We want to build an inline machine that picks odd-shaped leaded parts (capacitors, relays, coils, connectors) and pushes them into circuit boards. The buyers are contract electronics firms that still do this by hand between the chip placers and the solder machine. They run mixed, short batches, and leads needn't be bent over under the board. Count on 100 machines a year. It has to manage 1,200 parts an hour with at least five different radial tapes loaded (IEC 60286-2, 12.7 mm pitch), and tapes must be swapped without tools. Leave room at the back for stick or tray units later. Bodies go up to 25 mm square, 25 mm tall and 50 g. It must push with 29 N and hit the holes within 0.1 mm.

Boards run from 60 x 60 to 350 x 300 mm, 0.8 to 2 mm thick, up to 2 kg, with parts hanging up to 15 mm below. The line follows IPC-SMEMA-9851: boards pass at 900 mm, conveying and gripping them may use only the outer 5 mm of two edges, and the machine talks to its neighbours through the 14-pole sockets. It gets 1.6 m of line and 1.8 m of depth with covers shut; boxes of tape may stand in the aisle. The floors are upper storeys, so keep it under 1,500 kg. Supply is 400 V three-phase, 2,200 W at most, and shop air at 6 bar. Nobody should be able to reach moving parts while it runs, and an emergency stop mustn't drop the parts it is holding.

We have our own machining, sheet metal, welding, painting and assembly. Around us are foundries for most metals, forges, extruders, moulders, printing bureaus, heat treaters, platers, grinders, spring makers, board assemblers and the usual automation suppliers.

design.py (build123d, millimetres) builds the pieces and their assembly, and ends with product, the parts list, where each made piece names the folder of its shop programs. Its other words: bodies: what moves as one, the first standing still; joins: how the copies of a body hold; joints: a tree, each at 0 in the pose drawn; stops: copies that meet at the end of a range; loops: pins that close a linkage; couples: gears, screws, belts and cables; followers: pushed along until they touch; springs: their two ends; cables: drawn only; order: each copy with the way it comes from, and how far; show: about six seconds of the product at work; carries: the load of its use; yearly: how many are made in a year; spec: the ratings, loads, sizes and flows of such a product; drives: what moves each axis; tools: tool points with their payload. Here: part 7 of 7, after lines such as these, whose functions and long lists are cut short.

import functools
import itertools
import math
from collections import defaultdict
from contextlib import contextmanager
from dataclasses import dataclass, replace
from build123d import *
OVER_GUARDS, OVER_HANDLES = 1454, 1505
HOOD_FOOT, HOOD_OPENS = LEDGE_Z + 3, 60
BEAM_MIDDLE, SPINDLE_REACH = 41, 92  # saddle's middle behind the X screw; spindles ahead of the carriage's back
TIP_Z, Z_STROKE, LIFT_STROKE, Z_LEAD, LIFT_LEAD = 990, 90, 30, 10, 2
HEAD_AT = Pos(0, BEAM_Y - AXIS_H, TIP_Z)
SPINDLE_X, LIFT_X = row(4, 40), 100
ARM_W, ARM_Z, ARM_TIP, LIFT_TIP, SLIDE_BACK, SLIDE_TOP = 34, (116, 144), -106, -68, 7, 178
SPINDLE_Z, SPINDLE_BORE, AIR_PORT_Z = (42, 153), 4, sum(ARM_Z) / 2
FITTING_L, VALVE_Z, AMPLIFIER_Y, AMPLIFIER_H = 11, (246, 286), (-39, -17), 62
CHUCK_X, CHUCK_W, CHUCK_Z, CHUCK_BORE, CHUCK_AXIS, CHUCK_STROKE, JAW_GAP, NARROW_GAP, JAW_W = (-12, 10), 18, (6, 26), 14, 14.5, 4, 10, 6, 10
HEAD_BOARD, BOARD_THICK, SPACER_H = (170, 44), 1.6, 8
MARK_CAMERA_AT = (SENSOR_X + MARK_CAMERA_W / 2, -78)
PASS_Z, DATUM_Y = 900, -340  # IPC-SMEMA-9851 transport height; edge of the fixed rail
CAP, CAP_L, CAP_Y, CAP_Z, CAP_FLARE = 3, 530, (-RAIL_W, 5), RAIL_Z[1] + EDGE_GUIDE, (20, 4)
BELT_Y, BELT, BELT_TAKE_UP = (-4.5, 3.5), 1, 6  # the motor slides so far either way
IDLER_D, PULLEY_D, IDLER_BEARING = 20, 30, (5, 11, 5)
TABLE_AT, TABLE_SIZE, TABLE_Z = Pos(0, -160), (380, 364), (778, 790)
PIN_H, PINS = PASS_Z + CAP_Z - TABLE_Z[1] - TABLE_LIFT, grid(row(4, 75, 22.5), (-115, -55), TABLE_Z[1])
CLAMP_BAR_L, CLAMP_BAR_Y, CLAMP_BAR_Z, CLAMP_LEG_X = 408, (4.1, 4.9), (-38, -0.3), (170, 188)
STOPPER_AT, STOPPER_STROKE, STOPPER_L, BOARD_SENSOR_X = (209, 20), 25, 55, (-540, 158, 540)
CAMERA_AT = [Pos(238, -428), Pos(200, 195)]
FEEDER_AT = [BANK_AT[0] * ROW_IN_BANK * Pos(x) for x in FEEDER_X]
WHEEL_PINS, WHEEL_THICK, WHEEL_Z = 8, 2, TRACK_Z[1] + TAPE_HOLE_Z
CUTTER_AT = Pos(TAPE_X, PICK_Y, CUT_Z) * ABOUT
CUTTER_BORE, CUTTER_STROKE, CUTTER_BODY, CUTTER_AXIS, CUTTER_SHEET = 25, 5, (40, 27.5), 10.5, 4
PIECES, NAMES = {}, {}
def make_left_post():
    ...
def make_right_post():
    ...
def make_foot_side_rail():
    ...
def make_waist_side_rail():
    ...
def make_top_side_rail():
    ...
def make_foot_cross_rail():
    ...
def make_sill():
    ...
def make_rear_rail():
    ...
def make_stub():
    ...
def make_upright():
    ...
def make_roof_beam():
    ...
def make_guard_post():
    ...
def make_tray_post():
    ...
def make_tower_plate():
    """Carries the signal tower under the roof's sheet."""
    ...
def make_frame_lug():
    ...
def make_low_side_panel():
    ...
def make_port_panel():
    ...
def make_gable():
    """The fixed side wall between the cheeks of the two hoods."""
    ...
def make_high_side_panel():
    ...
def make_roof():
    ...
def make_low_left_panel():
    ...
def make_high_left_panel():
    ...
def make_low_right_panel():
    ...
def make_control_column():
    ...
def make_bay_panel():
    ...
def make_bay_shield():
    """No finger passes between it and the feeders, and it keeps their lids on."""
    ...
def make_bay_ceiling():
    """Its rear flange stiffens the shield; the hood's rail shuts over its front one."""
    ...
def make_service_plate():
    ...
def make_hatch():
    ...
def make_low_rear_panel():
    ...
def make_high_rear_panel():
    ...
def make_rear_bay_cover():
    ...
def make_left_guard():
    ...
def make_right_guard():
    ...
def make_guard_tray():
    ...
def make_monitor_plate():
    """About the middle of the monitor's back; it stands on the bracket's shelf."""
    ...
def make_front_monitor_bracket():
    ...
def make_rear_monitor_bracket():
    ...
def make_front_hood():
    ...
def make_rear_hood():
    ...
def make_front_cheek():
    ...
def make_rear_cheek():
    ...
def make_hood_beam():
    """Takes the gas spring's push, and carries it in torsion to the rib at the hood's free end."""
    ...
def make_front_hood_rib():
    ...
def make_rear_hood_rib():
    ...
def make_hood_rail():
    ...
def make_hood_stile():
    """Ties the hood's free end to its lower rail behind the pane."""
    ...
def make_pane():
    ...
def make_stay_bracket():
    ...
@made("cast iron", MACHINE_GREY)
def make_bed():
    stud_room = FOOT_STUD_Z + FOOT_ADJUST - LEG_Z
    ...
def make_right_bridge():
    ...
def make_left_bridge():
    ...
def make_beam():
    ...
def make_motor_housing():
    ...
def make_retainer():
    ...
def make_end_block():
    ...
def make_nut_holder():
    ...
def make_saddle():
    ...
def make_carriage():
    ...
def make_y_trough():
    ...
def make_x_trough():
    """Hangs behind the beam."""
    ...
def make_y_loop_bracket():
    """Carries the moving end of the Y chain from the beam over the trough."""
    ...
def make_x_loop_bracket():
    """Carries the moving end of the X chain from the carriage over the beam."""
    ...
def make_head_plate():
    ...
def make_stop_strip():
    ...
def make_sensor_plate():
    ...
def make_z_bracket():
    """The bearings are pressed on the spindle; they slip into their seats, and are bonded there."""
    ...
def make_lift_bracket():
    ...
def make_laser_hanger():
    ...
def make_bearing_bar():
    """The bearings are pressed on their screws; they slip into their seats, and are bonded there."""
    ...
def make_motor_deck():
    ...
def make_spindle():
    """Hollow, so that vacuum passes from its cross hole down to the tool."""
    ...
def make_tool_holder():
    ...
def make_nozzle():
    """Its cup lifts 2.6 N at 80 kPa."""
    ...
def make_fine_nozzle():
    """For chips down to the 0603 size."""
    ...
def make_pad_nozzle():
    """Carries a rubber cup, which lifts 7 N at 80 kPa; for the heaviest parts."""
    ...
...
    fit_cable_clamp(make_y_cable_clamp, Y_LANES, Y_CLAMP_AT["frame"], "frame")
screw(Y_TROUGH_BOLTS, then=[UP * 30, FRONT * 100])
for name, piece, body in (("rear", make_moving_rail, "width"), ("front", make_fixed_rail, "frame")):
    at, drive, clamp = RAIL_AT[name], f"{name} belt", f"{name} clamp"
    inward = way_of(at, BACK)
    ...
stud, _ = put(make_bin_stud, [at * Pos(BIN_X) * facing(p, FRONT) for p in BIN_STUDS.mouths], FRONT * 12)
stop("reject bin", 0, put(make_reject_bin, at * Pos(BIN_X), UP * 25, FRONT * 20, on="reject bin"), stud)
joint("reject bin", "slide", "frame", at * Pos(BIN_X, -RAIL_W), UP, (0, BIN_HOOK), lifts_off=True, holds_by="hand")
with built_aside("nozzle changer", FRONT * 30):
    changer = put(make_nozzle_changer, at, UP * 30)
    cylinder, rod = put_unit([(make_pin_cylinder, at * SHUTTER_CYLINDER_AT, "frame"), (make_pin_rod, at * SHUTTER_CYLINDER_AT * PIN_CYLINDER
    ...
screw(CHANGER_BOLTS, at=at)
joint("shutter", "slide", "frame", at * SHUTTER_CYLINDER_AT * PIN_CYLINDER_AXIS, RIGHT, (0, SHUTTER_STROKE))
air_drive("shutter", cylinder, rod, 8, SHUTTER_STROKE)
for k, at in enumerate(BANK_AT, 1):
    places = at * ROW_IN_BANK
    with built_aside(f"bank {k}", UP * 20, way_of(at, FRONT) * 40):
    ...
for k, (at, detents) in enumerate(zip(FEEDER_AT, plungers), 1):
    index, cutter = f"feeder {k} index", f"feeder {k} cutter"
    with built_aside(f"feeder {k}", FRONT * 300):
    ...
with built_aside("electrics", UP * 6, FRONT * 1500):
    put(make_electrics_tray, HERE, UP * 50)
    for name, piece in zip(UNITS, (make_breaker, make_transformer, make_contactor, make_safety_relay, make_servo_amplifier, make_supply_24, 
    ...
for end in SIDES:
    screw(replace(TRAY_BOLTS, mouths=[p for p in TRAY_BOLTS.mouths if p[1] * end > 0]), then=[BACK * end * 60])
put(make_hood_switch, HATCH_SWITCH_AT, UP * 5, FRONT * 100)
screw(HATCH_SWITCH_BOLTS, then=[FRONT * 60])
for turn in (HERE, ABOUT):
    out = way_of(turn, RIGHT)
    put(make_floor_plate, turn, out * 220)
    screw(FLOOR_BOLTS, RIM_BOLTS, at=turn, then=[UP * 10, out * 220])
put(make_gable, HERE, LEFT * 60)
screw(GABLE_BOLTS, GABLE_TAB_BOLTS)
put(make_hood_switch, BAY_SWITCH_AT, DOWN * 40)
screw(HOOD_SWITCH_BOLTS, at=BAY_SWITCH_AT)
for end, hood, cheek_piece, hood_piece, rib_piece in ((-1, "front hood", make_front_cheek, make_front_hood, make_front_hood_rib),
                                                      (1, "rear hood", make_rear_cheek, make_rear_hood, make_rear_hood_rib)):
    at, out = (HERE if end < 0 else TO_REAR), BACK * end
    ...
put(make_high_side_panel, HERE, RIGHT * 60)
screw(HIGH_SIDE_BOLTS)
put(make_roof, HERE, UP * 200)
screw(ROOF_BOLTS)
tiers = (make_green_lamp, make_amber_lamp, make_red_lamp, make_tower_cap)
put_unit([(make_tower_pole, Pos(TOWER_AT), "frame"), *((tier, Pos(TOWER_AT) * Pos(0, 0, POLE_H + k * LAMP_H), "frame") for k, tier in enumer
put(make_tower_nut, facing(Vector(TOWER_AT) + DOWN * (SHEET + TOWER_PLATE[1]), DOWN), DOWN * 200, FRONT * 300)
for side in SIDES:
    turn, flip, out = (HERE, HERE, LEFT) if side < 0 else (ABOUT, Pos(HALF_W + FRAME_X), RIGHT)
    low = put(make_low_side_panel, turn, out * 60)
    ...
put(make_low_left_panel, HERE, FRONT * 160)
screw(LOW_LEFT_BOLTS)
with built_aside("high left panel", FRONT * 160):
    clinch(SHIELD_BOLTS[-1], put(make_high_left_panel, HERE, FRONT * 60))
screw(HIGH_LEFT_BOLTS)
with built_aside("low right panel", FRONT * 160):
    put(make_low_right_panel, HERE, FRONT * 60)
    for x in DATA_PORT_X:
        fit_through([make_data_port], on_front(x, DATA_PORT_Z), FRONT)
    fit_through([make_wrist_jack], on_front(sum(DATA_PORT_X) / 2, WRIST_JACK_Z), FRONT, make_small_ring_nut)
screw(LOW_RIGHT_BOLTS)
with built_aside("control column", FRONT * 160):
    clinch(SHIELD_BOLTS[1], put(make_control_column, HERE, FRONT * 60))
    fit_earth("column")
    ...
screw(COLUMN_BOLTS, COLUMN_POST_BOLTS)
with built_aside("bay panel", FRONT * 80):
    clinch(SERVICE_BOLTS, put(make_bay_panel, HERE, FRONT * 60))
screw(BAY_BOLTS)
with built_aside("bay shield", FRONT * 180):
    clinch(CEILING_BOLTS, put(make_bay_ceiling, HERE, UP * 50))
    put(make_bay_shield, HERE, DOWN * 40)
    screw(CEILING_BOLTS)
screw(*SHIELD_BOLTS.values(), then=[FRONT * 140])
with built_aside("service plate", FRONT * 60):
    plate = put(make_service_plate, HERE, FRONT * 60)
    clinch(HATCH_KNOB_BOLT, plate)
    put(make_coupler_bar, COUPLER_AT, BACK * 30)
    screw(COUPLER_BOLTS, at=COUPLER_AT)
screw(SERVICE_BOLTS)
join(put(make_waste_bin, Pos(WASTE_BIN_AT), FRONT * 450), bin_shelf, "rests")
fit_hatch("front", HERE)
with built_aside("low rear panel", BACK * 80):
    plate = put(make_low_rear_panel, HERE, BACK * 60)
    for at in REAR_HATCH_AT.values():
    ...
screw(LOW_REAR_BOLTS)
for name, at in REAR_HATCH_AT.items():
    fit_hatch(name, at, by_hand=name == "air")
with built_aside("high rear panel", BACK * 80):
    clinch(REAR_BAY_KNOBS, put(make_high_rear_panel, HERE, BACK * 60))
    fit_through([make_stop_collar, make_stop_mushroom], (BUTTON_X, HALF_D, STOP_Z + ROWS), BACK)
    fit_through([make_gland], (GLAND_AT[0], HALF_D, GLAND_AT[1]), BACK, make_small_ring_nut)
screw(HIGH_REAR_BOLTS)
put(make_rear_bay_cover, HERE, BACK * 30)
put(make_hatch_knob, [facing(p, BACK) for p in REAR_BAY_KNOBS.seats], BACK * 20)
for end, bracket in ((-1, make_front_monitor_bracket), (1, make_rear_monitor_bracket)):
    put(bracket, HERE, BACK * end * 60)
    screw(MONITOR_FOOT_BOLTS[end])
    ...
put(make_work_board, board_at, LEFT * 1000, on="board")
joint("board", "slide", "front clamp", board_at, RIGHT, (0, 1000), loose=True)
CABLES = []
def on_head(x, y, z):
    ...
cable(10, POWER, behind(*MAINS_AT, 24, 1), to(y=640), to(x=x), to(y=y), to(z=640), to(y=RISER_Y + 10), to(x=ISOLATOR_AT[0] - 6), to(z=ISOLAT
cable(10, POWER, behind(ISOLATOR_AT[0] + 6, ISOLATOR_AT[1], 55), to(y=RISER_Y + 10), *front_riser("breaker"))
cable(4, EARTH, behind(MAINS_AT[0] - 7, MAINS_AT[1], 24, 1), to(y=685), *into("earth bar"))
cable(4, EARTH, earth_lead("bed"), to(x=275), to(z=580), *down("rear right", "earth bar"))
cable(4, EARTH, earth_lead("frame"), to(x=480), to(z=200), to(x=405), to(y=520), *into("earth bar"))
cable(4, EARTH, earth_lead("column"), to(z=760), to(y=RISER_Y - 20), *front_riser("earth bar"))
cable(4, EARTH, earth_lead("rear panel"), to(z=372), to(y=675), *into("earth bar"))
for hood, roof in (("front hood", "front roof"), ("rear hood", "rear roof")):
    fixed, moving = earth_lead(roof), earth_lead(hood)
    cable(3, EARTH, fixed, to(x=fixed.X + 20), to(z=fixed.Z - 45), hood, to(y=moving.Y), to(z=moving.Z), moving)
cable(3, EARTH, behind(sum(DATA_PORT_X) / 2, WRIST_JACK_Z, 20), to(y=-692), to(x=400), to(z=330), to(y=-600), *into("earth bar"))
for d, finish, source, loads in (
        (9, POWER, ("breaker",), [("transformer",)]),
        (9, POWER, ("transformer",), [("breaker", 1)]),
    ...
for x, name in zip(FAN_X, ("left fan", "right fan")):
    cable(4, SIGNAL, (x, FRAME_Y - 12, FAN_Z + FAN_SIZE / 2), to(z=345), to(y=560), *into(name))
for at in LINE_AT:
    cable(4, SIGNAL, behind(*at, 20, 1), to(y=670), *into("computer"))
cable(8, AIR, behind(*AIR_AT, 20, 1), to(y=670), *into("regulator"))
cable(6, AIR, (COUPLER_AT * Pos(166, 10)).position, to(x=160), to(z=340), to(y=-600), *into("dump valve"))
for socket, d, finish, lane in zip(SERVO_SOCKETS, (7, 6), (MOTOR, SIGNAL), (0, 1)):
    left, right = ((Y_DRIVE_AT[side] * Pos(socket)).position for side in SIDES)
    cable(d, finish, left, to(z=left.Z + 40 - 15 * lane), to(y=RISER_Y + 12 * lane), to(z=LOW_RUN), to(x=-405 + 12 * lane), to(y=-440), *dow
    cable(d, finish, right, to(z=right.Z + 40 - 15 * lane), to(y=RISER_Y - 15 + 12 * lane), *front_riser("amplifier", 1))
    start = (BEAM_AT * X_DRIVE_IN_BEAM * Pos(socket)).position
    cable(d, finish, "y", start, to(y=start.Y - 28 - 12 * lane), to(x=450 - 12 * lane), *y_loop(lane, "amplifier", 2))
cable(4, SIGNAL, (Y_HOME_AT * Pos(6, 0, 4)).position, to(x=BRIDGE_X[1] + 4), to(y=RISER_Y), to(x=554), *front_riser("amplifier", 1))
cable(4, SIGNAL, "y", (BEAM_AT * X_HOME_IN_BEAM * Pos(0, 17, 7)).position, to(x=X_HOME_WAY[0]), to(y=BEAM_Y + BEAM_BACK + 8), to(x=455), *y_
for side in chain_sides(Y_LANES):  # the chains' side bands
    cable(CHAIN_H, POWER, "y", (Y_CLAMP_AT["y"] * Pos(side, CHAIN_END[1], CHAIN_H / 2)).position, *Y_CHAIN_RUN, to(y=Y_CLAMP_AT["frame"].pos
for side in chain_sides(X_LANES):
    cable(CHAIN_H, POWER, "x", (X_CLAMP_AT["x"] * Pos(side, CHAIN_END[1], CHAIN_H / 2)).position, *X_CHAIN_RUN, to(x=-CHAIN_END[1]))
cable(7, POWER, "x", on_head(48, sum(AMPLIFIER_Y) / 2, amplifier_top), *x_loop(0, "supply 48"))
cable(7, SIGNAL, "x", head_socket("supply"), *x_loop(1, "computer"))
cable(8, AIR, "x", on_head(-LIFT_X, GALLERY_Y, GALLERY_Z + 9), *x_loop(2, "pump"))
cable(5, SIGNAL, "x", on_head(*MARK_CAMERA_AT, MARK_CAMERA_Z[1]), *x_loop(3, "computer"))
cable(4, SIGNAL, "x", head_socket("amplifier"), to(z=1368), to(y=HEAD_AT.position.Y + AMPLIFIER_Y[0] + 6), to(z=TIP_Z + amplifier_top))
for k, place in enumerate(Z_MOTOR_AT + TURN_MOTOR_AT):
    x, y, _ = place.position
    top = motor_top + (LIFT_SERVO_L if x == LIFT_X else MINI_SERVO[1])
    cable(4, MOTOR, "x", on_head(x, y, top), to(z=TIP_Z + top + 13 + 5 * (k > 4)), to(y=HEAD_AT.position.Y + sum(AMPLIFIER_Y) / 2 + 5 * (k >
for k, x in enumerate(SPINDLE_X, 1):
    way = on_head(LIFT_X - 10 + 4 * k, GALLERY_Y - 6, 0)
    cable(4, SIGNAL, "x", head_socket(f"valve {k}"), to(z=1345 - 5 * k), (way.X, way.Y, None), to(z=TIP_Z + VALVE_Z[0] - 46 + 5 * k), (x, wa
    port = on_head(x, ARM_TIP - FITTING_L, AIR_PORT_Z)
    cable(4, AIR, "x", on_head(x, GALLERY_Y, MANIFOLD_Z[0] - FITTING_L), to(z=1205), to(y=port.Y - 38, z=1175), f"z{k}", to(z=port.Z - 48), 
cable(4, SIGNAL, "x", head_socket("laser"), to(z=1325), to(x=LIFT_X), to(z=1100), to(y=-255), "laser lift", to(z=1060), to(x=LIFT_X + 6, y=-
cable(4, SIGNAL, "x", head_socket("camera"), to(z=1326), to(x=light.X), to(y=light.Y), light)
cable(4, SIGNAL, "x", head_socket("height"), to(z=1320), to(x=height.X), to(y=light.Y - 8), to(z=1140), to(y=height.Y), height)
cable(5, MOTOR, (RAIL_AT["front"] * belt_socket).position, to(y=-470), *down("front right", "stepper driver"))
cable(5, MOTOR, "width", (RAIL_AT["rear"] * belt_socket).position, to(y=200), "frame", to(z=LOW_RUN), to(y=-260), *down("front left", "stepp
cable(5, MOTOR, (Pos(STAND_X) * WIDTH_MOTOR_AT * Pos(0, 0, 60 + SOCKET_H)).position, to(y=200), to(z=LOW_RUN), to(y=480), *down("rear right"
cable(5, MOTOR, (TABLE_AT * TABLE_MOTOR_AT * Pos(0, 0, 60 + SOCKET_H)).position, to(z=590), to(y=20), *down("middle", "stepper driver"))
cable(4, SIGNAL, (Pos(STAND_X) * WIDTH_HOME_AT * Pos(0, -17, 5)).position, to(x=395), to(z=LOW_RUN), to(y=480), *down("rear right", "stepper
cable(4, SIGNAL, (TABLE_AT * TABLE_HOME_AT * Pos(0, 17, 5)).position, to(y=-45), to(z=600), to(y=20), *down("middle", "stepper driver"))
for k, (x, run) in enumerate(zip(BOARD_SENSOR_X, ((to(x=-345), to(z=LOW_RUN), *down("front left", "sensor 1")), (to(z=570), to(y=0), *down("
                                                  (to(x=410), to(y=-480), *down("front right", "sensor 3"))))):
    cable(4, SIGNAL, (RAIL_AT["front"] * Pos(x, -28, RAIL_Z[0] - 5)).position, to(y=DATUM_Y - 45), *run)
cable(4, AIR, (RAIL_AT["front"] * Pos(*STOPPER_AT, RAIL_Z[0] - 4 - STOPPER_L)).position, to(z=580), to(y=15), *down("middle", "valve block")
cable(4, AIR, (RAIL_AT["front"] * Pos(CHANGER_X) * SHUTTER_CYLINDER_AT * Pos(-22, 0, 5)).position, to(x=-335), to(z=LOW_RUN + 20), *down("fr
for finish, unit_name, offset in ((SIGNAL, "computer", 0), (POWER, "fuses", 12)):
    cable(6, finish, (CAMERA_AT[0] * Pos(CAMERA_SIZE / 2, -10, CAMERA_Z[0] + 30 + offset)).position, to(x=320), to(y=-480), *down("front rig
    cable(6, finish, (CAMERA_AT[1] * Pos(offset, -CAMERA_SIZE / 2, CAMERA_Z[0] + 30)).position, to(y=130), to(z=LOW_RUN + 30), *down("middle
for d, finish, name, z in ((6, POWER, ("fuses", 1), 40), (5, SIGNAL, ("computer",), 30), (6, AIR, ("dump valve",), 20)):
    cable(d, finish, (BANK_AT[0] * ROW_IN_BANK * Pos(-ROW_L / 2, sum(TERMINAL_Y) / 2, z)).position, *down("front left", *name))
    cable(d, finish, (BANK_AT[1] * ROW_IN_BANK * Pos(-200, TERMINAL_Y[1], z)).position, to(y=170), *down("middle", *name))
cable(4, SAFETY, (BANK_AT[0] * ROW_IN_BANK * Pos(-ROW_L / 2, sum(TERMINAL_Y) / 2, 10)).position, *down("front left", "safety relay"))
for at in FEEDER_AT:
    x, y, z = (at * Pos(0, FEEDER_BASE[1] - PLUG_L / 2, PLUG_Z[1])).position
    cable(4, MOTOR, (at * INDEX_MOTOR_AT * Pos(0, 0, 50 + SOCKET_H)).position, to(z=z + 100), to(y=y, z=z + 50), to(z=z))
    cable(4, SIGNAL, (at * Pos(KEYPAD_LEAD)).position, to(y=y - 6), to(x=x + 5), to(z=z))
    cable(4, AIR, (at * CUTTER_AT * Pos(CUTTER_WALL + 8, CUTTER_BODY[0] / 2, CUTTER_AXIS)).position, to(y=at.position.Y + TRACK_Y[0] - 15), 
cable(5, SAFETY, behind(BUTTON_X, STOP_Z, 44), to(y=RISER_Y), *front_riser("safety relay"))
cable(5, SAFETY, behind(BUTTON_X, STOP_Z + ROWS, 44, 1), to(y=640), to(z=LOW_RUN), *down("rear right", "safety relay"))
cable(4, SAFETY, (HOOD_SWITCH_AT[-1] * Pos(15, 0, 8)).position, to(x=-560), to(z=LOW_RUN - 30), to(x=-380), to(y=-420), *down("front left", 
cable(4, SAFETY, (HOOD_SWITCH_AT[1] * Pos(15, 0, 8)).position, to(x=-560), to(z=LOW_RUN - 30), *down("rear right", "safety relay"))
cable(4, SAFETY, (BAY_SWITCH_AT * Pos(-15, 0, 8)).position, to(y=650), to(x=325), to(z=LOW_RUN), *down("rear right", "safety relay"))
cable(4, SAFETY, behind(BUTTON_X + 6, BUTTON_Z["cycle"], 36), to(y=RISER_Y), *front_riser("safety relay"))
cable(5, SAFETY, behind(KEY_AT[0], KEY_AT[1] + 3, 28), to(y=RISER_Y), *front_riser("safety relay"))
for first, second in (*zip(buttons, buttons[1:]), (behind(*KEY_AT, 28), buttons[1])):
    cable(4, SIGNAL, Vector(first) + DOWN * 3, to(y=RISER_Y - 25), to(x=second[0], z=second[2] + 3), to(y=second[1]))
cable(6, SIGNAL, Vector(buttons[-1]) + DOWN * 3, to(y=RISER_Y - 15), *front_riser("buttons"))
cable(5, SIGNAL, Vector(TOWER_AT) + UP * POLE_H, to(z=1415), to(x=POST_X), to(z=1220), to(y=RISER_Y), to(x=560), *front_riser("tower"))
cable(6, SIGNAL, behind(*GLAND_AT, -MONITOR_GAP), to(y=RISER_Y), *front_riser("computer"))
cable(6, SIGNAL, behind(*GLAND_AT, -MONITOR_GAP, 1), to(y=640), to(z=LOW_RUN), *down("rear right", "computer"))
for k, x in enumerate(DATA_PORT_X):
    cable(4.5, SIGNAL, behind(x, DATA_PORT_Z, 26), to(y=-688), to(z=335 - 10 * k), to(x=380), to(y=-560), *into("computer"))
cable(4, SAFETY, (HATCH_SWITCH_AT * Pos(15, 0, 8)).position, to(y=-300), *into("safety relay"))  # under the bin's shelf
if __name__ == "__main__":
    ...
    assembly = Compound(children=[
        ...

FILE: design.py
        *[place * make_left_bridge() for place in PLACES["Left bridge"]],  # Left bridge
        *[place * make_right_bridge() for place in PLACES["Right bridge"]],  # Right bridge
        *[place * make_hopper_half() for place in PLACES["Hopper half"]],  # Hopper half
        *[place * make_motor_housing() for place in PLACES["Motor housing"]],  # Motor housing
        *[place * make_nut_holder() for place in PLACES["Nut holder"]],  # Nut holder
        *[place * make_retainer() for place in PLACES["Retainer"]],  # Retainer
        *[place * make_end_block() for place in PLACES["End block"]],  # End block
        *[place * make_pillar() for place in PLACES["Pillar"]],  # Pillar
        *[place * make_table_platform() for place in PLACES["Table platform"]],  # Table platform
        *[place * make_guide_post() for place in PLACES["Guide post"]],  # Guide post
        *[place * make_support_table() for place in PLACES["Support table"]],  # Support table
        *[place * make_support_pin() for place in PLACES["Support pin"]],  # Support pin
        *[place * make_conveyor_stand() for place in PLACES["Conveyor stand"]],  # Conveyor stand
        *[place * make_post_riser() for place in PLACES["Post riser"]],  # Post riser
        *[place * make_rail_post() for place in PLACES["Rail post"]],  # Rail post
        *[place * make_width_motor_plate() for place in PLACES["Width motor plate"]],  # Width motor plate
        *[place * make_width_nut_arm() for place in PLACES["Width nut arm"]],  # Width nut arm
        *[place * make_width_end_block() for place in PLACES["Width end block"]],  # Width end block
        *[place * make_camera_stand() for place in PLACES["Camera stand"]],  # Camera stand
        *[place * make_saddle() for place in PLACES["Saddle"]],  # Saddle
        *[place * make_beam() for place in PLACES["Beam"]],  # Beam
        *[place * make_x_trough() for place in PLACES["X trough"]],  # X trough
        *[place * make_carriage() for place in PLACES["Carriage"]],  # Carriage
        *[place * make_y_loop_bracket() for place in PLACES["Y loop bracket"]],  # Y loop bracket
        *[place * make_x_loop_bracket() for place in PLACES["X loop bracket"]],  # X loop bracket
        *[place * make_head_plate() for place in PLACES["Head plate"]],  # Head plate
        *[place * make_stop_strip() for place in PLACES["Stop strip"]],  # Stop strip
        *[place * make_laser_hanger() for place in PLACES["Laser hanger"]],  # Laser hanger
        *[place * make_z_bracket() for place in PLACES["Z bracket"]],  # Z bracket
        *[place * make_spindle() for place in PLACES["Spindle"]],  # Spindle
        *[place * make_spline_sleeve() for place in PLACES["Spline sleeve"]],  # Spline sleeve
        *[place * make_tool_holder() for place in PLACES["Tool holder"]],  # Tool holder
        *[place * make_nozzle() for place in PLACES["Nozzle"]],  # Nozzle
        *[place * make_chuck_body() for place in PLACES["Chuck body"]],  # Chuck body
        *[place * make_chuck_shank() for place in PLACES["Chuck shank"]],  # Chuck shank
        *[place * make_chuck_spring() for place in PLACES["Chuck spring"]],  # Chuck spring
        *[place * make_chuck_piston() for place in PLACES["Chuck piston"]],  # Chuck piston
        *[place * make_chuck_jaw() for place in PLACES["Chuck jaw"]],  # Chuck jaw
        *[place * make_pad_nozzle() for place in PLACES["Pad nozzle"]],  # Pad nozzle
        *[place * make_narrow_jaw() for place in PLACES["Narrow jaw"]],  # Narrow jaw
        *[place * make_lift_bracket() for place in PLACES["Lift bracket"]],  # Lift bracket
        *[place * make_bearing_bar() for place in PLACES["Bearing bar"]],  # Bearing bar
        *[place * make_motor_deck() for place in PLACES["Motor deck"]],  # Motor deck
        *[place * make_lift_spring() for place in PLACES["Lift spring"]],  # Lift spring
        *[place * make_sensor_plate() for place in PLACES["Sensor plate"]],  # Sensor plate
        *[place * make_manifold() for place in PLACES["Manifold"]],  # Manifold
        *[place * make_head_board() for place in PLACES["Head board"]],  # Head board
        *[place * make_head_cover() for place in PLACES["Head cover"]],  # Head cover
        *[place * make_left_post() for place in PLACES["Left post"]],  # Left post
        *[place * make_foot_side_rail() for place in PLACES["Foot side rail"]],  # Foot side rail
        *[place * make_waist_side_rail() for place in PLACES["Waist side rail"]],  # Waist side rail
        *[place * make_top_side_rail() for place in PLACES["Top side rail"]],  # Top side rail
        *[place * make_guard_post() for place in PLACES["Guard post"]],  # Guard post
        *[place * make_tray_post() for place in PLACES["Tray post"]],  # Tray post
        *[place * make_right_post() for place in PLACES["Right post"]],  # Right post
        *[place * make_foot_cross_rail() for place in PLACES["Foot cross rail"]],  # Foot cross rail
        *[place * make_sill() for place in PLACES["Sill"]],  # Sill
        *[place * make_rear_rail() for place in PLACES["Rear rail"]],  # Rear rail
        *[place * make_stub() for place in PLACES["Stub"]],  # Stub
        *[place * make_upright() for place in PLACES["Upright"]],  # Upright
        *[place * make_roof_beam() for place in PLACES["Roof beam"]],  # Roof beam
        *[place * make_tower_plate() for place in PLACES["Tower plate"]],  # Tower plate
        *[place * make_frame_lug() for place in PLACES["Frame lug"]],  # Frame lug
        *[place * make_y_trough() for place in PLACES["Y trough"]],  # Y trough
        *[place * make_moving_rail() for place in PLACES["Moving rail"]],  # Moving rail
        *[place * make_belt_ledge() for place in PLACES["Belt ledge"]],  # Belt ledge
        *[place * make_idler() for place in PLACES["Idler"]],  # Idler
        *[place * make_belt_motor_bracket() for place in PLACES["Belt motor bracket"]],  # Belt motor bracket
        *[place * make_belt_pulley() for place in PLACES["Belt pulley"]],  # Belt pulley
        *[place * make_nip_guard() for place in PLACES["Nip guard"]],  # Nip guard
        *[place * make_clamp_bar() for place in PLACES["Clamp bar"]],  # Clamp bar
        *[place * make_edge_guide() for place in PLACES["Edge guide"]],  # Edge guide
        *[place * make_clamp_plate() for place in PLACES["Clamp plate"]],  # Clamp plate
        *[place * make_fixed_rail() for place in PLACES["Fixed rail"]],  # Fixed rail
        *[place * make_stopper_bracket() for place in PLACES["Stopper bracket"]],  # Stopper bracket
        *[place * make_stop_pin() for place in PLACES["Stop pin"]],  # Stop pin
        *[place * make_reject_bin() for place in PLACES["Reject bin"]],  # Reject bin
        *[place * make_nozzle_changer() for place in PLACES["Nozzle changer"]],  # Nozzle changer
        *[place * make_shutter() for place in PLACES["Shutter"]],  # Shutter
        *[place * make_fine_nozzle() for place in PLACES["Fine nozzle"]],  # Fine nozzle
        *[place * make_feeder_bank() for place in PLACES["Feeder bank"]],  # Feeder bank
        *[place * make_locating_bar() for place in PLACES["Locating bar"]],  # Locating bar
        *[place * make_feeder_case() for place in PLACES["Feeder case"]],  # Feeder case
        *[place * make_feeder_lid() for place in PLACES["Feeder lid"]],  # Feeder lid
        *[place * make_tape_fender() for place in PLACES["Tape fender"]],  # Tape fender
        *[place * make_feeder_base() for place in PLACES["Feeder base"]],  # Feeder base
        *[place * make_tape_bar() for place in PLACES["Tape bar"]],  # Tape bar
        *[place * make_feeder_track() for place in PLACES["Feeder track"]],  # Feeder track
        *[place * make_pin_wheel() for place in PLACES["Pin wheel"]],  # Pin wheel

        *[place * make_tape_plate() for place in PLACES["Tape plate"]],  # Tape plate
        *[place * make_anvil() for place in PLACES["Anvil"]],  # Anvil
        *[place * make_cutter_bracket() for place in PLACES["Cutter bracket"]],  # Cutter bracket
        *[place * make_lead_blade() for place in PLACES["Lead blade"]],  # Lead blade
        *[place * make_tape_chute() for place in PLACES["Tape chute"]],  # Tape chute
        *[place * make_feeder_cover() for place in PLACES["Feeder cover"]],  # Feeder cover
        *[place * make_electrics_tray() for place in PLACES["Electrics tray"]],  # Electrics tray
        *[place * make_io_board() for place in PLACES["Io board"]],  # Io board
        *[place * make_bin_shelf() for place in PLACES["Bin shelf"]],  # Bin shelf
        *[place * make_floor_plate() for place in PLACES["Floor plate"]],  # Floor plate
        *[place * make_gable() for place in PLACES["Gable"]],  # Gable
        *[place * make_stay_bracket() for place in PLACES["Stay bracket"]],  # Stay bracket
        *[place * make_front_hood() for place in PLACES["Front hood"]],  # Front hood
        *[place * make_hood_beam() for place in PLACES["Hood beam"]],  # Hood beam
        *[place * make_front_cheek() for place in PLACES["Front cheek"]],  # Front cheek
        *[place * make_front_hood_rib() for place in PLACES["Front hood rib"]],  # Front hood rib
        *[place * make_pane() for place in PLACES["Pane"]],  # Pane
        *[place * make_hood_rail() for place in PLACES["Hood rail"]],  # Hood rail
        *[place * make_hood_stile() for place in PLACES["Hood stile"]],  # Hood stile
        *[place * make_rear_hood() for place in PLACES["Rear hood"]],  # Rear hood
        *[place * make_rear_cheek() for place in PLACES["Rear cheek"]],  # Rear cheek
        *[place * make_rear_hood_rib() for place in PLACES["Rear hood rib"]],  # Rear hood rib
        *[place * make_high_side_panel() for place in PLACES["High side panel"]],  # High side panel
        *[place * make_roof() for place in PLACES["Roof"]],  # Roof
        *[place * make_low_side_panel() for place in PLACES["Low side panel"]],  # Low side panel
        *[place * make_port_panel() for place in PLACES["Port panel"]],  # Port panel
        *[place * make_guard_tray() for place in PLACES["Guard tray"]],  # Guard tray
        *[place * make_left_guard() for place in PLACES["Left guard"]],  # Left guard
        *[place * make_right_guard() for place in PLACES["Right guard"]],  # Right guard
        *[place * make_low_left_panel() for place in PLACES["Low left panel"]],  # Low left panel
        *[place * make_high_left_panel() for place in PLACES["High left panel"]],  # High left panel
        *[place * make_low_right_panel() for place in PLACES["Low right panel"]],  # Low right panel
        *[place * make_control_column() for place in PLACES["Control column"]],  # Control column
        *[place * make_bay_panel() for place in PLACES["Bay panel"]],  # Bay panel
        *[place * make_bay_ceiling() for place in PLACES["Bay ceiling"]],  # Bay ceiling
        *[place * make_bay_shield() for place in PLACES["Bay shield"]],  # Bay shield
        *[place * make_service_plate() for place in PLACES["Service plate"]],  # Service plate
        *[place * make_hatch() for place in PLACES["Hatch"]],  # Hatch
        *[place * make_low_rear_panel() for place in PLACES["Low rear panel"]],  # Low rear panel
        *[place * make_high_rear_panel() for place in PLACES["High rear panel"]],  # High rear panel
        *[place * make_rear_bay_cover() for place in PLACES["Rear bay cover"]],  # Rear bay cover
        *[place * make_front_monitor_bracket() for place in PLACES["Front monitor bracket"]],  # Front monitor bracket
        *[place * make_monitor_plate() for place in PLACES["Monitor plate"]],  # Monitor plate
        *[place * make_rear_monitor_bracket() for place in PLACES["Rear monitor bracket"]],  # Rear monitor bracket
        *[place * make_foot() for place in PLACES["Foot"]],  # Foot
        *[place * make_foot_nut() for place in PLACES["Foot nut"]],  # Foot nut
        *[place * make_bridge_dowel() for place in PLACES["Bridge dowel"]],  # Bridge dowel
        *[place * make_diamond_pin() for place in PLACES["Diamond pin"]],  # Diamond pin
        *[place * make_earth_lug() for place in PLACES["Earth lug"]],  # Earth lug
        *[place * make_hole_plug() for place in PLACES["Hole plug"]],  # Hole plug
        *[place * make_entry_plate() for place in PLACES["Entry plate"]],  # Entry plate
        *[place * make_y_rail() for place in PLACES["Y rail"]],  # Y rail
        *[place * make_y_block() for place in PLACES["Y block"]],  # Y block
        *[place * make_y_screw() for place in PLACES["Y screw"]],  # Y screw
        *[place * make_y_nut() for place in PLACES["Y nut"]],  # Y nut
        *[place * make_bumper() for place in PLACES["Bumper"]],  # Bumper
        *[place * make_thrust_inner_ring() for place in PLACES["Thrust inner ring"]],  # Thrust inner ring
        *[place * make_thrust_outer_ring() for place in PLACES["Thrust outer ring"]],  # Thrust outer ring
        *[place * make_lock_nut() for place in PLACES["Lock nut"]],  # Lock nut
        *[place * make_end_inner_ring() for place in PLACES["End inner ring"]],  # End inner ring
        *[place * make_end_outer_ring() for place in PLACES["End outer ring"]],  # End outer ring
        *[place * make_disc_coupling() for place in PLACES["Disc coupling"]],  # Disc coupling
        *[place * make_servo_stator() for place in PLACES["Servo stator"]],  # Servo stator
        *[place * make_servo_rotor() for place in PLACES["Servo rotor"]],  # Servo rotor
        *[place * make_home_sensor() for place in PLACES["Home sensor"]],  # Home sensor
        *[place * make_table_stator() for place in PLACES["Table stator"]],  # Table stator
        *[place * make_table_screw() for place in PLACES["Table screw"]],  # Table screw
        *[place * make_table_nut() for place in PLACES["Table nut"]],  # Table nut
        *[place * make_bushing() for place in PLACES["Bushing"]],  # Bushing
        *[place * make_post_washer() for place in PLACES["Post washer"]],  # Post washer
        *[place * make_sensor_spacer() for place in PLACES["Sensor spacer"]],  # Sensor spacer
        *[place * make_pin_magnet() for place in PLACES["Pin magnet"]],  # Pin magnet
        *[place * make_width_rail() for place in PLACES["Width rail"]],  # Width rail
        *[place * make_x_block() for place in PLACES["X block"]],  # X block
        *[place * make_width_stator() for place in PLACES["Width stator"]],  # Width stator
        *[place * make_width_screw() for place in PLACES["Width screw"]],  # Width screw
        *[place * make_width_nut() for place in PLACES["Width nut"]],  # Width nut
        *[place * make_spindle_inner_ring() for place in PLACES["Spindle inner ring"]],  # Spindle inner ring
        *[place * make_spindle_outer_ring() for place in PLACES["Spindle outer ring"]],  # Spindle outer ring
        *[place * make_part_camera() for place in PLACES["Part camera"]],  # Part camera
        *[place * make_camera_light() for place in PLACES["Camera light"]],  # Camera light
        *[place * make_beam_dowel() for place in PLACES["Beam dowel"]],  # Beam dowel
        *[place * make_x_cable_clamp() for place in PLACES["X cable clamp"]],  # X cable clamp
        *[place * make_x_rail() for place in PLACES["X rail"]],  # X rail
        *[place * make_x_screw() for place in PLACES["X screw"]],  # X screw
        *[place * make_x_nut() for place in PLACES["X nut"]],  # X nut
        *[place * make_y_cable_clamp() for place in PLACES["Y cable clamp"]],  # Y cable clamp
        *[place * make_head_dowel() for place in PLACES["Head dowel"]],  # Head dowel
        *[place * make_deck_dowel() for place in PLACES["Deck dowel"]],  # Deck dowel
        *[place * make_z_rail() for place in PLACES["Z rail"]],  # Z rail
        *[place * make_mini_block() for place in PLACES["Mini block"]],  # Mini block
        *[place * make_z_buffer() for place in PLACES["Z buffer"]],  # Z buffer
        *[place * make_lift_rail() for place in PLACES["Lift rail"]],  # Lift rail
        *[place * make_z_screw() for place in PLACES["Z screw"]],  # Z screw
        *[place * make_z_nut() for place in PLACES["Z nut"]],  # Z nut
        *[place * make_z_inner_ring() for place in PLACES["Z inner ring"]],  # Z inner ring
        *[place * make_z_outer_ring() for place in PLACES["Z outer ring"]],  # Z outer ring
        *[place * make_spindle_seal() for place in PLACES["Spindle seal"]],  # Spindle seal
        *[place * make_spindle_nut() for place in PLACES["Spindle nut"]],  # Spindle nut
        *[place * make_spline_shaft() for place in PLACES["Spline shaft"]],  # Spline shaft
        *[place * make_spline_nut() for place in PLACES["Spline nut"]],  # Spline nut
        *[place * make_turn_coupling() for place in PLACES["Turn coupling"]],  # Turn coupling
        *[place * make_key_pin() for place in PLACES["Key pin"]],  # Key pin
        *[place * make_ball_plunger() for place in PLACES["Ball plunger"]],  # Ball plunger
        *[place * make_small_fitting() for place in PLACES["Small fitting"]],  # Small fitting
        *[place * make_spring_post() for place in PLACES["Spring post"]],  # Spring post
        *[place * make_chuck_seal() for place in PLACES["Chuck seal"]],  # Chuck seal
        *[place * make_chuck_pin() for place in PLACES["Chuck pin"]],  # Chuck pin
        *[place * make_suction_cup() for place in PLACES["Suction cup"]],  # Suction cup
        *[place * make_lift_screw() for place in PLACES["Lift screw"]],  # Lift screw
        *[place * make_lift_nut() for place in PLACES["Lift nut"]],  # Lift nut
        *[place * make_small_lock_nut() for place in PLACES["Small lock nut"]],  # Small lock nut
        *[place * make_small_coupling() for place in PLACES["Small coupling"]],  # Small coupling
        *[place * make_mini_stator() for place in PLACES["Mini stator"]],  # Mini stator
        *[place * make_mini_rotor() for place in PLACES["Mini rotor"]],  # Mini rotor
        *[place * make_lift_stator() for place in PLACES["Lift stator"]],  # Lift stator
        *[place * make_lift_rotor() for place in PLACES["Lift rotor"]],  # Lift rotor
        *[place * make_laser_sensor() for place in PLACES["Laser sensor"]],  # Laser sensor
        *[place * make_mark_camera() for place in PLACES["Mark camera"]],  # Mark camera
        *[place * make_height_sensor() for place in PLACES["Height sensor"]],  # Height sensor
        *[place * make_head_amplifier() for place in PLACES["Head amplifier"]],  # Head amplifier
        *[place * make_valve() for place in PLACES["Valve"]],  # Valve
        *[place * make_board_spacer() for place in PLACES["Board spacer"]],  # Board spacer
        *[place * make_elbow_fitting() for place in PLACES["Elbow fitting"]],  # Elbow fitting
        *[place * make_gallery_plug() for place in PLACES["Gallery plug"]],  # Gallery plug
        *[place * make_idler_shim() for place in PLACES["Idler shim"]],  # Idler shim
        *[place * make_idler_inner_ring() for place in PLACES["Idler inner ring"]],  # Idler inner ring
        *[place * make_idler_outer_ring() for place in PLACES["Idler outer ring"]],  # Idler outer ring
        *[place * make_belt_stator() for place in PLACES["Belt stator"]],  # Belt stator
        *[place * make_belt_rotor() for place in PLACES["Belt rotor"]],  # Belt rotor
        *[place * make_set_screw() for place in PLACES["Set screw"]],  # Set screw
        *[place * make_belt() for place in PLACES["Belt"]],  # Belt
        *[place * make_clamp_spacer() for place in PLACES["Clamp spacer"]],  # Clamp spacer
        *[place * make_shutter_screw() for place in PLACES["Shutter screw"]],  # Shutter screw
        *[place * make_clamp_screw() for place in PLACES["Clamp screw"]],  # Clamp screw
        *[place * make_board_sensor() for place in PLACES["Board sensor"]],  # Board sensor
        *[place * make_stopper_cylinder() for place in PLACES["Stopper cylinder"]],  # Stopper cylinder
        *[place * make_stopper_rod() for place in PLACES["Stopper rod"]],  # Stopper rod
        *[place * make_bin_stud() for place in PLACES["Bin stud"]],  # Bin stud
        *[place * make_pin_cylinder() for place in PLACES["Pin cylinder"]],  # Pin cylinder
        *[place * make_pin_rod() for place in PLACES["Pin rod"]],  # Pin rod
        *[place * make_nut_m3() for place in PLACES["Nut m3"]],  # Nut m3
        *[place * make_latch_plunger() for place in PLACES["Latch plunger"]],  # Latch plunger
        *[place * make_socket_bar() for place in PLACES["Socket bar"]],  # Socket bar
        *[place * make_keypad() for place in PLACES["Keypad"]],  # Keypad
        *[place * make_lamp_bar() for place in PLACES["Lamp bar"]],  # Lamp bar
        *[place * make_black_key() for place in PLACES["Black key"]],  # Black key
        *[place * make_white_key() for place in PLACES["White key"]],  # White key
        *[place * make_feeder_dowel() for place in PLACES["Feeder dowel"]],  # Feeder dowel
        *[place * make_latch_pin() for place in PLACES["Latch pin"]],  # Latch pin
        *[place * make_docking_plug() for place in PLACES["Docking plug"]],  # Docking plug
        *[place * make_index_stator() for place in PLACES["Index stator"]],  # Index stator
        *[place * make_index_rotor() for place in PLACES["Index rotor"]],  # Index rotor
        *[place * make_cutter_cylinder() for place in PLACES["Cutter cylinder"]],  # Cutter cylinder
        *[place * make_cutter_rod() for place in PLACES["Cutter rod"]],  # Cutter rod
        *[place * make_cutter_washer() for place in PLACES["Cutter washer"]],  # Cutter washer
        *[place * make_breaker() for place in PLACES["Breaker"]],  # Breaker
        *[place * make_transformer() for place in PLACES["Transformer"]],  # Transformer
        *[place * make_contactor() for place in PLACES["Contactor"]],  # Contactor
        *[place * make_safety_relay() for place in PLACES["Safety relay"]],  # Safety relay
        *[place * make_servo_amplifier() for place in PLACES["Servo amplifier"]],  # Servo amplifier
        *[place * make_supply_24() for place in PLACES["Supply 24"]],  # Supply 24
        *[place * make_supply_48() for place in PLACES["Supply 48"]],  # Supply 48
        *[place * make_fuse_block() for place in PLACES["Fuse block"]],  # Fuse block
        *[place * make_backup_unit() for place in PLACES["Backup unit"]],  # Backup unit
        *[place * make_computer() for place in PLACES["Computer"]],  # Computer
        *[place * make_stepper_driver() for place in PLACES["Stepper driver"]],  # Stepper driver
        *[place * make_vacuum_pump() for place in PLACES["Vacuum pump"]],  # Vacuum pump
        *[place * make_air_regulator() for place in PLACES["Air regulator"]],  # Air regulator
        *[place * make_dump_valve() for place in PLACES["Dump valve"]],  # Dump valve
        *[place * make_valve_block() for place in PLACES["Valve block"]],  # Valve block
        *[place * make_earth_bar() for place in PLACES["Earth bar"]],  # Earth bar
        *[place * make_hood_switch() for place in PLACES["Hood switch"]],  # Hood switch
        *[place * make_stay_tube() for place in PLACES["Stay tube"]],  # Stay tube
        *[place * make_stay_rod() for place in PLACES["Stay rod"]],  # Stay rod
        *[place * make_stay_pivot() for place in PLACES["Stay pivot"]],  # Stay pivot
        *[place * make_lock_nut_m5() for place in PLACES["Lock nut m5"]],  # Lock nut m5
        *[place * make_hood_bumper() for place in PLACES["Hood bumper"]],  # Hood bumper
        *[place * make_hinge_leaf() for place in PLACES["Hinge leaf"]],  # Hinge leaf
        *[place * make_hinge_flap() for place in PLACES["Hinge flap"]],  # Hinge flap
        *[place * make_lock_nut_m4() for place in PLACES["Lock nut m4"]],  # Lock nut m4
        *[place * make_handle() for place in PLACES["Handle"]],  # Handle
        *[place * make_tower_pole() for place in PLACES["Tower pole"]],  # Tower pole
        *[place * make_green_lamp() for place in PLACES["Green lamp"]],  # Green lamp
        *[place * make_amber_lamp() for place in PLACES["Amber lamp"]],  # Amber lamp
        *[place * make_red_lamp() for place in PLACES["Red lamp"]],  # Red lamp
        *[place * make_tower_cap() for place in PLACES["Tower cap"]],  # Tower cap
        *[place * make_tower_nut() for place in PLACES["Tower nut"]],  # Tower nut
        *[place * make_grip() for place in PLACES["Grip"]],  # Grip
        *[place * make_clinch_nut() for place in PLACES["Clinch nut"]],  # Clinch nut
        *[place * make_data_port() for place in PLACES["Data port"]],  # Data port
        *[place * make_ring_nut() for place in PLACES["Ring nut"]],  # Ring nut
        *[place * make_wrist_jack() for place in PLACES["Wrist jack"]],  # Wrist jack
        *[place * make_small_ring_nut() for place in PLACES["Small ring nut"]],  # Small ring nut
        *[place * make_stop_collar() for place in PLACES["Stop collar"]],  # Stop collar
        *[place * make_stop_mushroom() for place in PLACES["Stop mushroom"]],  # Stop mushroom
        *[place * make_yellow_button() for place in PLACES["Yellow button"]],  # Yellow button
        *[place * make_grey_button() for place in PLACES["Grey button"]],  # Grey button
        *[place * make_red_button() for place in PLACES["Red button"]],  # Red button
        *[place * make_green_button() for place in PLACES["Green button"]],  # Green button
        *[place * make_white_button() for place in PLACES["White button"]],  # White button
        *[place * make_isolator() for place in PLACES["Isolator"]],  # Isolator
        *[place * make_key_switch() for place in PLACES["Key switch"]],  # Key switch
        *[place * make_gland() for place in PLACES["Gland"]],  # Gland
        *[place * make_coupler_bar() for place in PLACES["Coupler bar"]],  # Coupler bar
        *[place * make_waste_bin() for place in PLACES["Waste bin"]],  # Waste bin
        *[place * make_hatch_stud() for place in PLACES["Hatch stud"]],  # Hatch stud
        *[place * make_hatch_knob() for place in PLACES["Hatch knob"]],  # Hatch knob
        *[place * make_fan() for place in PLACES["Fan"]],  # Fan
        *[place * make_mains_inlet() for place in PLACES["Mains inlet"]],  # Mains inlet
        *[place * make_line_socket() for place in PLACES["Line socket"]],  # Line socket
        *[place * make_air_inlet() for place in PLACES["Air inlet"]],  # Air inlet
        *[place * make_monitor() for place in PLACES["Monitor"]],  # Monitor
        *[place * make_screen() for place in PLACES["Screen"]],  # Screen
        *[place * make_work_board() for place in PLACES["Work board"]],  # Work board
        *[place * make_screw("Cap", 2.5, 14) for place in PLACES["Cap screw M2.5x14"]],  # Cap screw M2.5x14
        *[place * make_screw("Cap", 2.5, 25) for place in PLACES["Cap screw M2.5x25"]],  # Cap screw M2.5x25
        *[place * make_screw("Cap", 3, 6) for place in PLACES["Cap screw M3x6"]],  # Cap screw M3x6
        *[place * make_screw("Cap", 3, 10) for place in PLACES["Cap screw M3x10"]],  # Cap screw M3x10
        *[place * make_screw("Cap", 3, 12) for place in PLACES["Cap screw M3x12"]],  # Cap screw M3x12
        *[place * make_screw("Cap", 3, 16) for place in PLACES["Cap screw M3x16"]],  # Cap screw M3x16
        *[place * make_screw("Cap", 3, 25) for place in PLACES["Cap screw M3x25"]],  # Cap screw M3x25
        *[place * make_screw("Cap", 3, 35) for place in PLACES["Cap screw M3x35"]],  # Cap screw M3x35
        *[place * make_screw("Cap", 4, 8) for place in PLACES["Cap screw M4x8"]],  # Cap screw M4x8
        *[place * make_screw("Cap", 4, 12) for place in PLACES["Cap screw M4x12"]],  # Cap screw M4x12
        *[place * make_screw("Cap", 4, 14) for place in PLACES["Cap screw M4x14"]],  # Cap screw M4x14
        *[place * make_screw("Cap", 4, 16) for place in PLACES["Cap screw M4x16"]],  # Cap screw M4x16
        *[place * make_screw("Cap", 4, 20) for place in PLACES["Cap screw M4x20"]],  # Cap screw M4x20
        *[place * make_screw("Cap", 4, 25) for place in PLACES["Cap screw M4x25"]],  # Cap screw M4x25
        *[place * make_screw("Cap", 4, 40) for place in PLACES["Cap screw M4x40"]],  # Cap screw M4x40
        *[place * make_screw("Cap", 4, 45) for place in PLACES["Cap screw M4x45"]],  # Cap screw M4x45
        *[place * make_screw("Cap", 4, 50) for place in PLACES["Cap screw M4x50"]],  # Cap screw M4x50
        *[place * make_screw("Cap", 5, 12) for place in PLACES["Cap screw M5x12"]],  # Cap screw M5x12
        *[place * make_screw("Cap", 5, 16) for place in PLACES["Cap screw M5x16"]],  # Cap screw M5x16
        *[place * make_screw("Cap", 5, 20) for place in PLACES["Cap screw M5x20"]],  # Cap screw M5x20
        *[place * make_screw("Cap", 5, 25) for place in PLACES["Cap screw M5x25"]],  # Cap screw M5x25
        *[place * make_screw("Cap", 5, 30) for place in PLACES["Cap screw M5x30"]],  # Cap screw M5x30
        *[place * make_screw("Cap", 5, 50) for place in PLACES["Cap screw M5x50"]],  # Cap screw M5x50
        *[place * make_screw("Cap", 6, 20) for place in PLACES["Cap screw M6x20"]],  # Cap screw M6x20
        *[place * make_screw("Cap", 6, 25) for place in PLACES["Cap screw M6x25"]],  # Cap screw M6x25
        *[place * make_screw("Cap", 6, 30) for place in PLACES["Cap screw M6x30"]],  # Cap screw M6x30
        *[place * make_screw("Cap", 6, 35) for place in PLACES["Cap screw M6x35"]],  # Cap screw M6x35
        *[place * make_screw("Cap", 8, 16) for place in PLACES["Cap screw M8x16"]],  # Cap screw M8x16
        *[place * make_screw("Cap", 8, 25) for place in PLACES["Cap screw M8x25"]],  # Cap screw M8x25
        *[place * make_screw("Cap", 8, 30) for place in PLACES["Cap screw M8x30"]],  # Cap screw M8x30
        *[place * make_screw("Cap", 8, 35) for place in PLACES["Cap screw M8x35"]],  # Cap screw M8x35
        *[place * make_screw("Cap", 8, 50) for place in PLACES["Cap screw M8x50"]],  # Cap screw M8x50
        *[place * make_screw("Cap", 8, 160) for place in PLACES["Cap screw M8x160"]],  # Cap screw M8x160
        *[place * make_screw("Cap", 10, 30) for place in PLACES["Cap screw M10x30"]],  # Cap screw M10x30
        *[place * make_screw("Cap", 12, 60) for place in PLACES["Cap screw M12x60"]],  # Cap screw M12x60
        *[place * make_screw("Button", 3, 6) for place in PLACES["Button screw M3x6"]],  # Button screw M3x6
        *[place * make_screw("Button", 3, 8) for place in PLACES["Button screw M3x8"]],  # Button screw M3x8
        *[place * make_screw("Button", 3, 16) for place in PLACES["Button screw M3x16"]],  # Button screw M3x16
        *[place * make_screw("Button", 4, 8) for place in PLACES["Button screw M4x8"]],  # Button screw M4x8
        *[place * make_screw("Button", 4, 10) for place in PLACES["Button screw M4x10"]],  # Button screw M4x10
        *[place * make_screw("Button", 4, 12) for place in PLACES["Button screw M4x12"]],  # Button screw M4x12
        *[place * make_screw("Button", 4, 16) for place in PLACES["Button screw M4x16"]],  # Button screw M4x16
        *[place * make_screw("Button", 5, 16) for place in PLACES["Button screw M5x16"]],  # Button screw M5x16
        *[place * make_screw("Button", 6, 12) for place in PLACES["Button screw M6x12"]],  # Button screw M6x12
        *[place * make_screw("Cover", 4, 6) for place in PLACES["Cover screw M4x6"]],  # Cover screw M4x6
        *[place * make_screw("Cover", 4, 8) for place in PLACES["Cover screw M4x8"]],  # Cover screw M4x8
        *[place * make_screw("Cover", 4, 10) for place in PLACES["Cover screw M4x10"]],  # Cover screw M4x10
        *[place * make_screw("Cover", 4, 12) for place in PLACES["Cover screw M4x12"]],  # Cover screw M4x12
    ])


def over(point, x=0, y=-SPINDLE_REACH):
    """Gantry position that puts that place of the head over the point."""
    return {"x": point.X - x, "y": point.Y - HEAD_AT.position.Y - y}


def each(pattern, numbers, value):
    return {pattern.format(k): value for k in numbers}


def pick_point(feeder):
    return (FEEDER_AT[feeder - 1] * CUTTER_AT).position


def pick(spindle, feeder):
    """One spindle comes down on a part, a chuck shuts on it, the leads are cut, and the spindle rises."""
    slide, cutter = f"z{spindle}", f"feeder {feeder} cutter"
    grip = {} if spindle % 2 else {f"turn{spindle} jaw": CHUCK_STROKE}
    return [{"move": over(pick_point(feeder), SPINDLE_X[spindle - 1]), "seconds": 0.2},
            {"move": {slide: 80 if grip else 74}, "seconds": 0.15}, {"move": {**grip, cutter: CUTTER_STROKE}, "seconds": 0.1}, {"move": {slide: 0, cutter: 0}, "seconds": 0.15}]


USED, SPINDLES, FEED_OUT = (2, 3, 5, 6), (1, 2, 3, 4), 450
CLAMPED = PASS_Z + CLAMP_BAR_Z[1] - PIN_H - TABLE_Z[1] + CAP_Z - BOARD_THICK
BELT_TURN = math.degrees(FEED_OUT / ((PULLEY_D + BELT) / 2))
product = {
    "name": "Odd-form component insertion machine",
    "yearly": 100,

    "pieces": PIECES,
    "bodies": BODIES,
    "joins": JOINS,
    "joints": JOINTS,
    "stops": STOPS,
    "loops": LOOPS,
    "couples": COUPLES,
    "followers": FOLLOWERS,
    "springs": SPRINGS,
    "drives": DRIVES,
    "tools": TOOLS,
    # Rails
    #   400 V three-phase, 4 A: inlet, main switch, breaker 10 A, transformer 2.2 kVA (5-core 1.5 mm2)
    #   Earth: inlet to the earth bar, and from there to bed, frame, control column, rear panel and wrist jack; a strap to each hood; a core in each mains cable
    #   200 V, 6.4 A: transformer to a second breaker 10 A (4-core 1.5 mm2). From there straight to the control supply and the pump, which keeps its hold on the parts through a stop;
    #   and through two contactors in series to the three amplifiers, the 48 V supply and the drive supply
    #   48 V, 10 A: its supply to the head amplifier (2 x 1.5 mm2 through both chains)
    #   24 V control, 20 A: a fuse channel each to backup unit (control rack, monitors, head board 1 A), safety controller, two camera lights and I/O board 1.5 A
    #   24 V drive, 20 A: a channel of the second fuse block each to the stepper driver and the two feeder terminals
    #   Air, 0.5 MPa: inlet, regulator, exhaust valve, and from there to the valve block (stopper, shutter), the feeder terminals (cutters) and the couplers
    # Motors
    #   Y left, Y right, X: one 750 W amplifier each, 17 A peak; a power cable 4 x 1 mm2 and an encoder cable each
    #   Z and turn of four spindles, laser lift with its brake output: head amplifier, 3 A peak each; one hybrid lead each for windings and encoder
    #   Belts, width, table: stepper driver, 2 A each. Feeder indexers with their encoders, keypads and cutters: the front feeder terminal, through each feeder's plug
    # Sensors and switches
    #   Two stop buttons, two hood switches, the switches of the rear bay and the waste hatch, and the loop through the six feeder plugs: two channels each to the safety controller.
    #   Its outputs drop both contactors, whose mirror contacts it reads back, take the torque off the three amplifiers, and vent the air: no drive keeps power. The servo button resets it.
    #   Set-up: the key switch bridges the front hood's switch alone, and only while the white button is held; the amplifiers then keep under 250 mm/s, and the air stays vented
    #   Home sensors: X and Y to their amplifiers, width and table to the stepper driver. Part cameras, mark camera, monitors, data ports and line sockets: control rack
    #   Board sensors, panel buttons, key switch, pressure switch, tower lamps, valve block, both fans: I/O board
    #   Vacuum valves with their sensors, laser sensor, height sensor, mark light: head board
    "cables": CABLES,
    "order": ORDER,
    "show": [
        {"move": {"front hood": HOOD_OPENS}, "seconds": 0.6},
        {"move": over(pick_point(USED[1]), *MARK_CAMERA_AT), "seconds": 1.1, "steady": True},
        {"move": {"front hood": 0}, "seconds": 0.5},
        {"move": {"table": CLAMPED, "stopper": STOPPER_STROKE, **each("turn{}", (2, 4), 180), **each("feeder {} index", USED, -360 / WHEEL_PINS)}, "seconds": 1.2, "steady": True},
        *(move for spindle, feeder in zip(SPINDLES, USED) for move in pick(spindle, feeder)),
        {"move": {**over(CAMERA_AT[0].position, SPINDLE_X[1]), **each("turn{}", (1, 3), 180), **each("turn{}", (2, 4), -90)}, "seconds": 0.3},
        {"move": {"x": 0, "y": 0, "laser lift": LIFT_STROKE, **each("turn{}", SPINDLES, 0)}, "seconds": 0.5},
        {"move": {**each("z{}", (1, 3), 73), **each("z{}", (2, 4), 79)}, "seconds": 0.2},
        {"move": each("turn{} jaw", (2, 4), 0), "seconds": 0.1},
        {"move": {**each("z{}", SPINDLES, 0), "laser lift": 0, "table": 0, "stopper": 0}, "seconds": 1.2, "steady": True},
        {"move": {"front belt": BELT_TURN, "rear belt": -BELT_TURN, "board": FEED_OUT}, "seconds": 1.2, "steady": True},
    ],
    "carries": [{"on": ["Belt ledge-1", "Belt ledge-2"], "newtons": 20}],  # a board of 2 kg
    "spec": {"grams": 1300000,
             "loads": [{"joint": f"z{k}", "newtons": 29} for k in SPINDLES],  # insertion force
             # the spindles' passages carry 0.8 bar of vacuum, not of pressure
             "size": [OVER_GUARDS, None, None], "volts": 400, "watts": 2200,
             "flows": [{"of": "air", "bar": 0.8, "in": tuple(on_head(SPINDLE_X[0], -SPINDLE_REACH, 1)), "out": tuple(on_head(SPINDLE_X[0], ARM_TIP - FITTING_L + 1, AIR_PORT_Z)), "bore": 1.8}]},
}
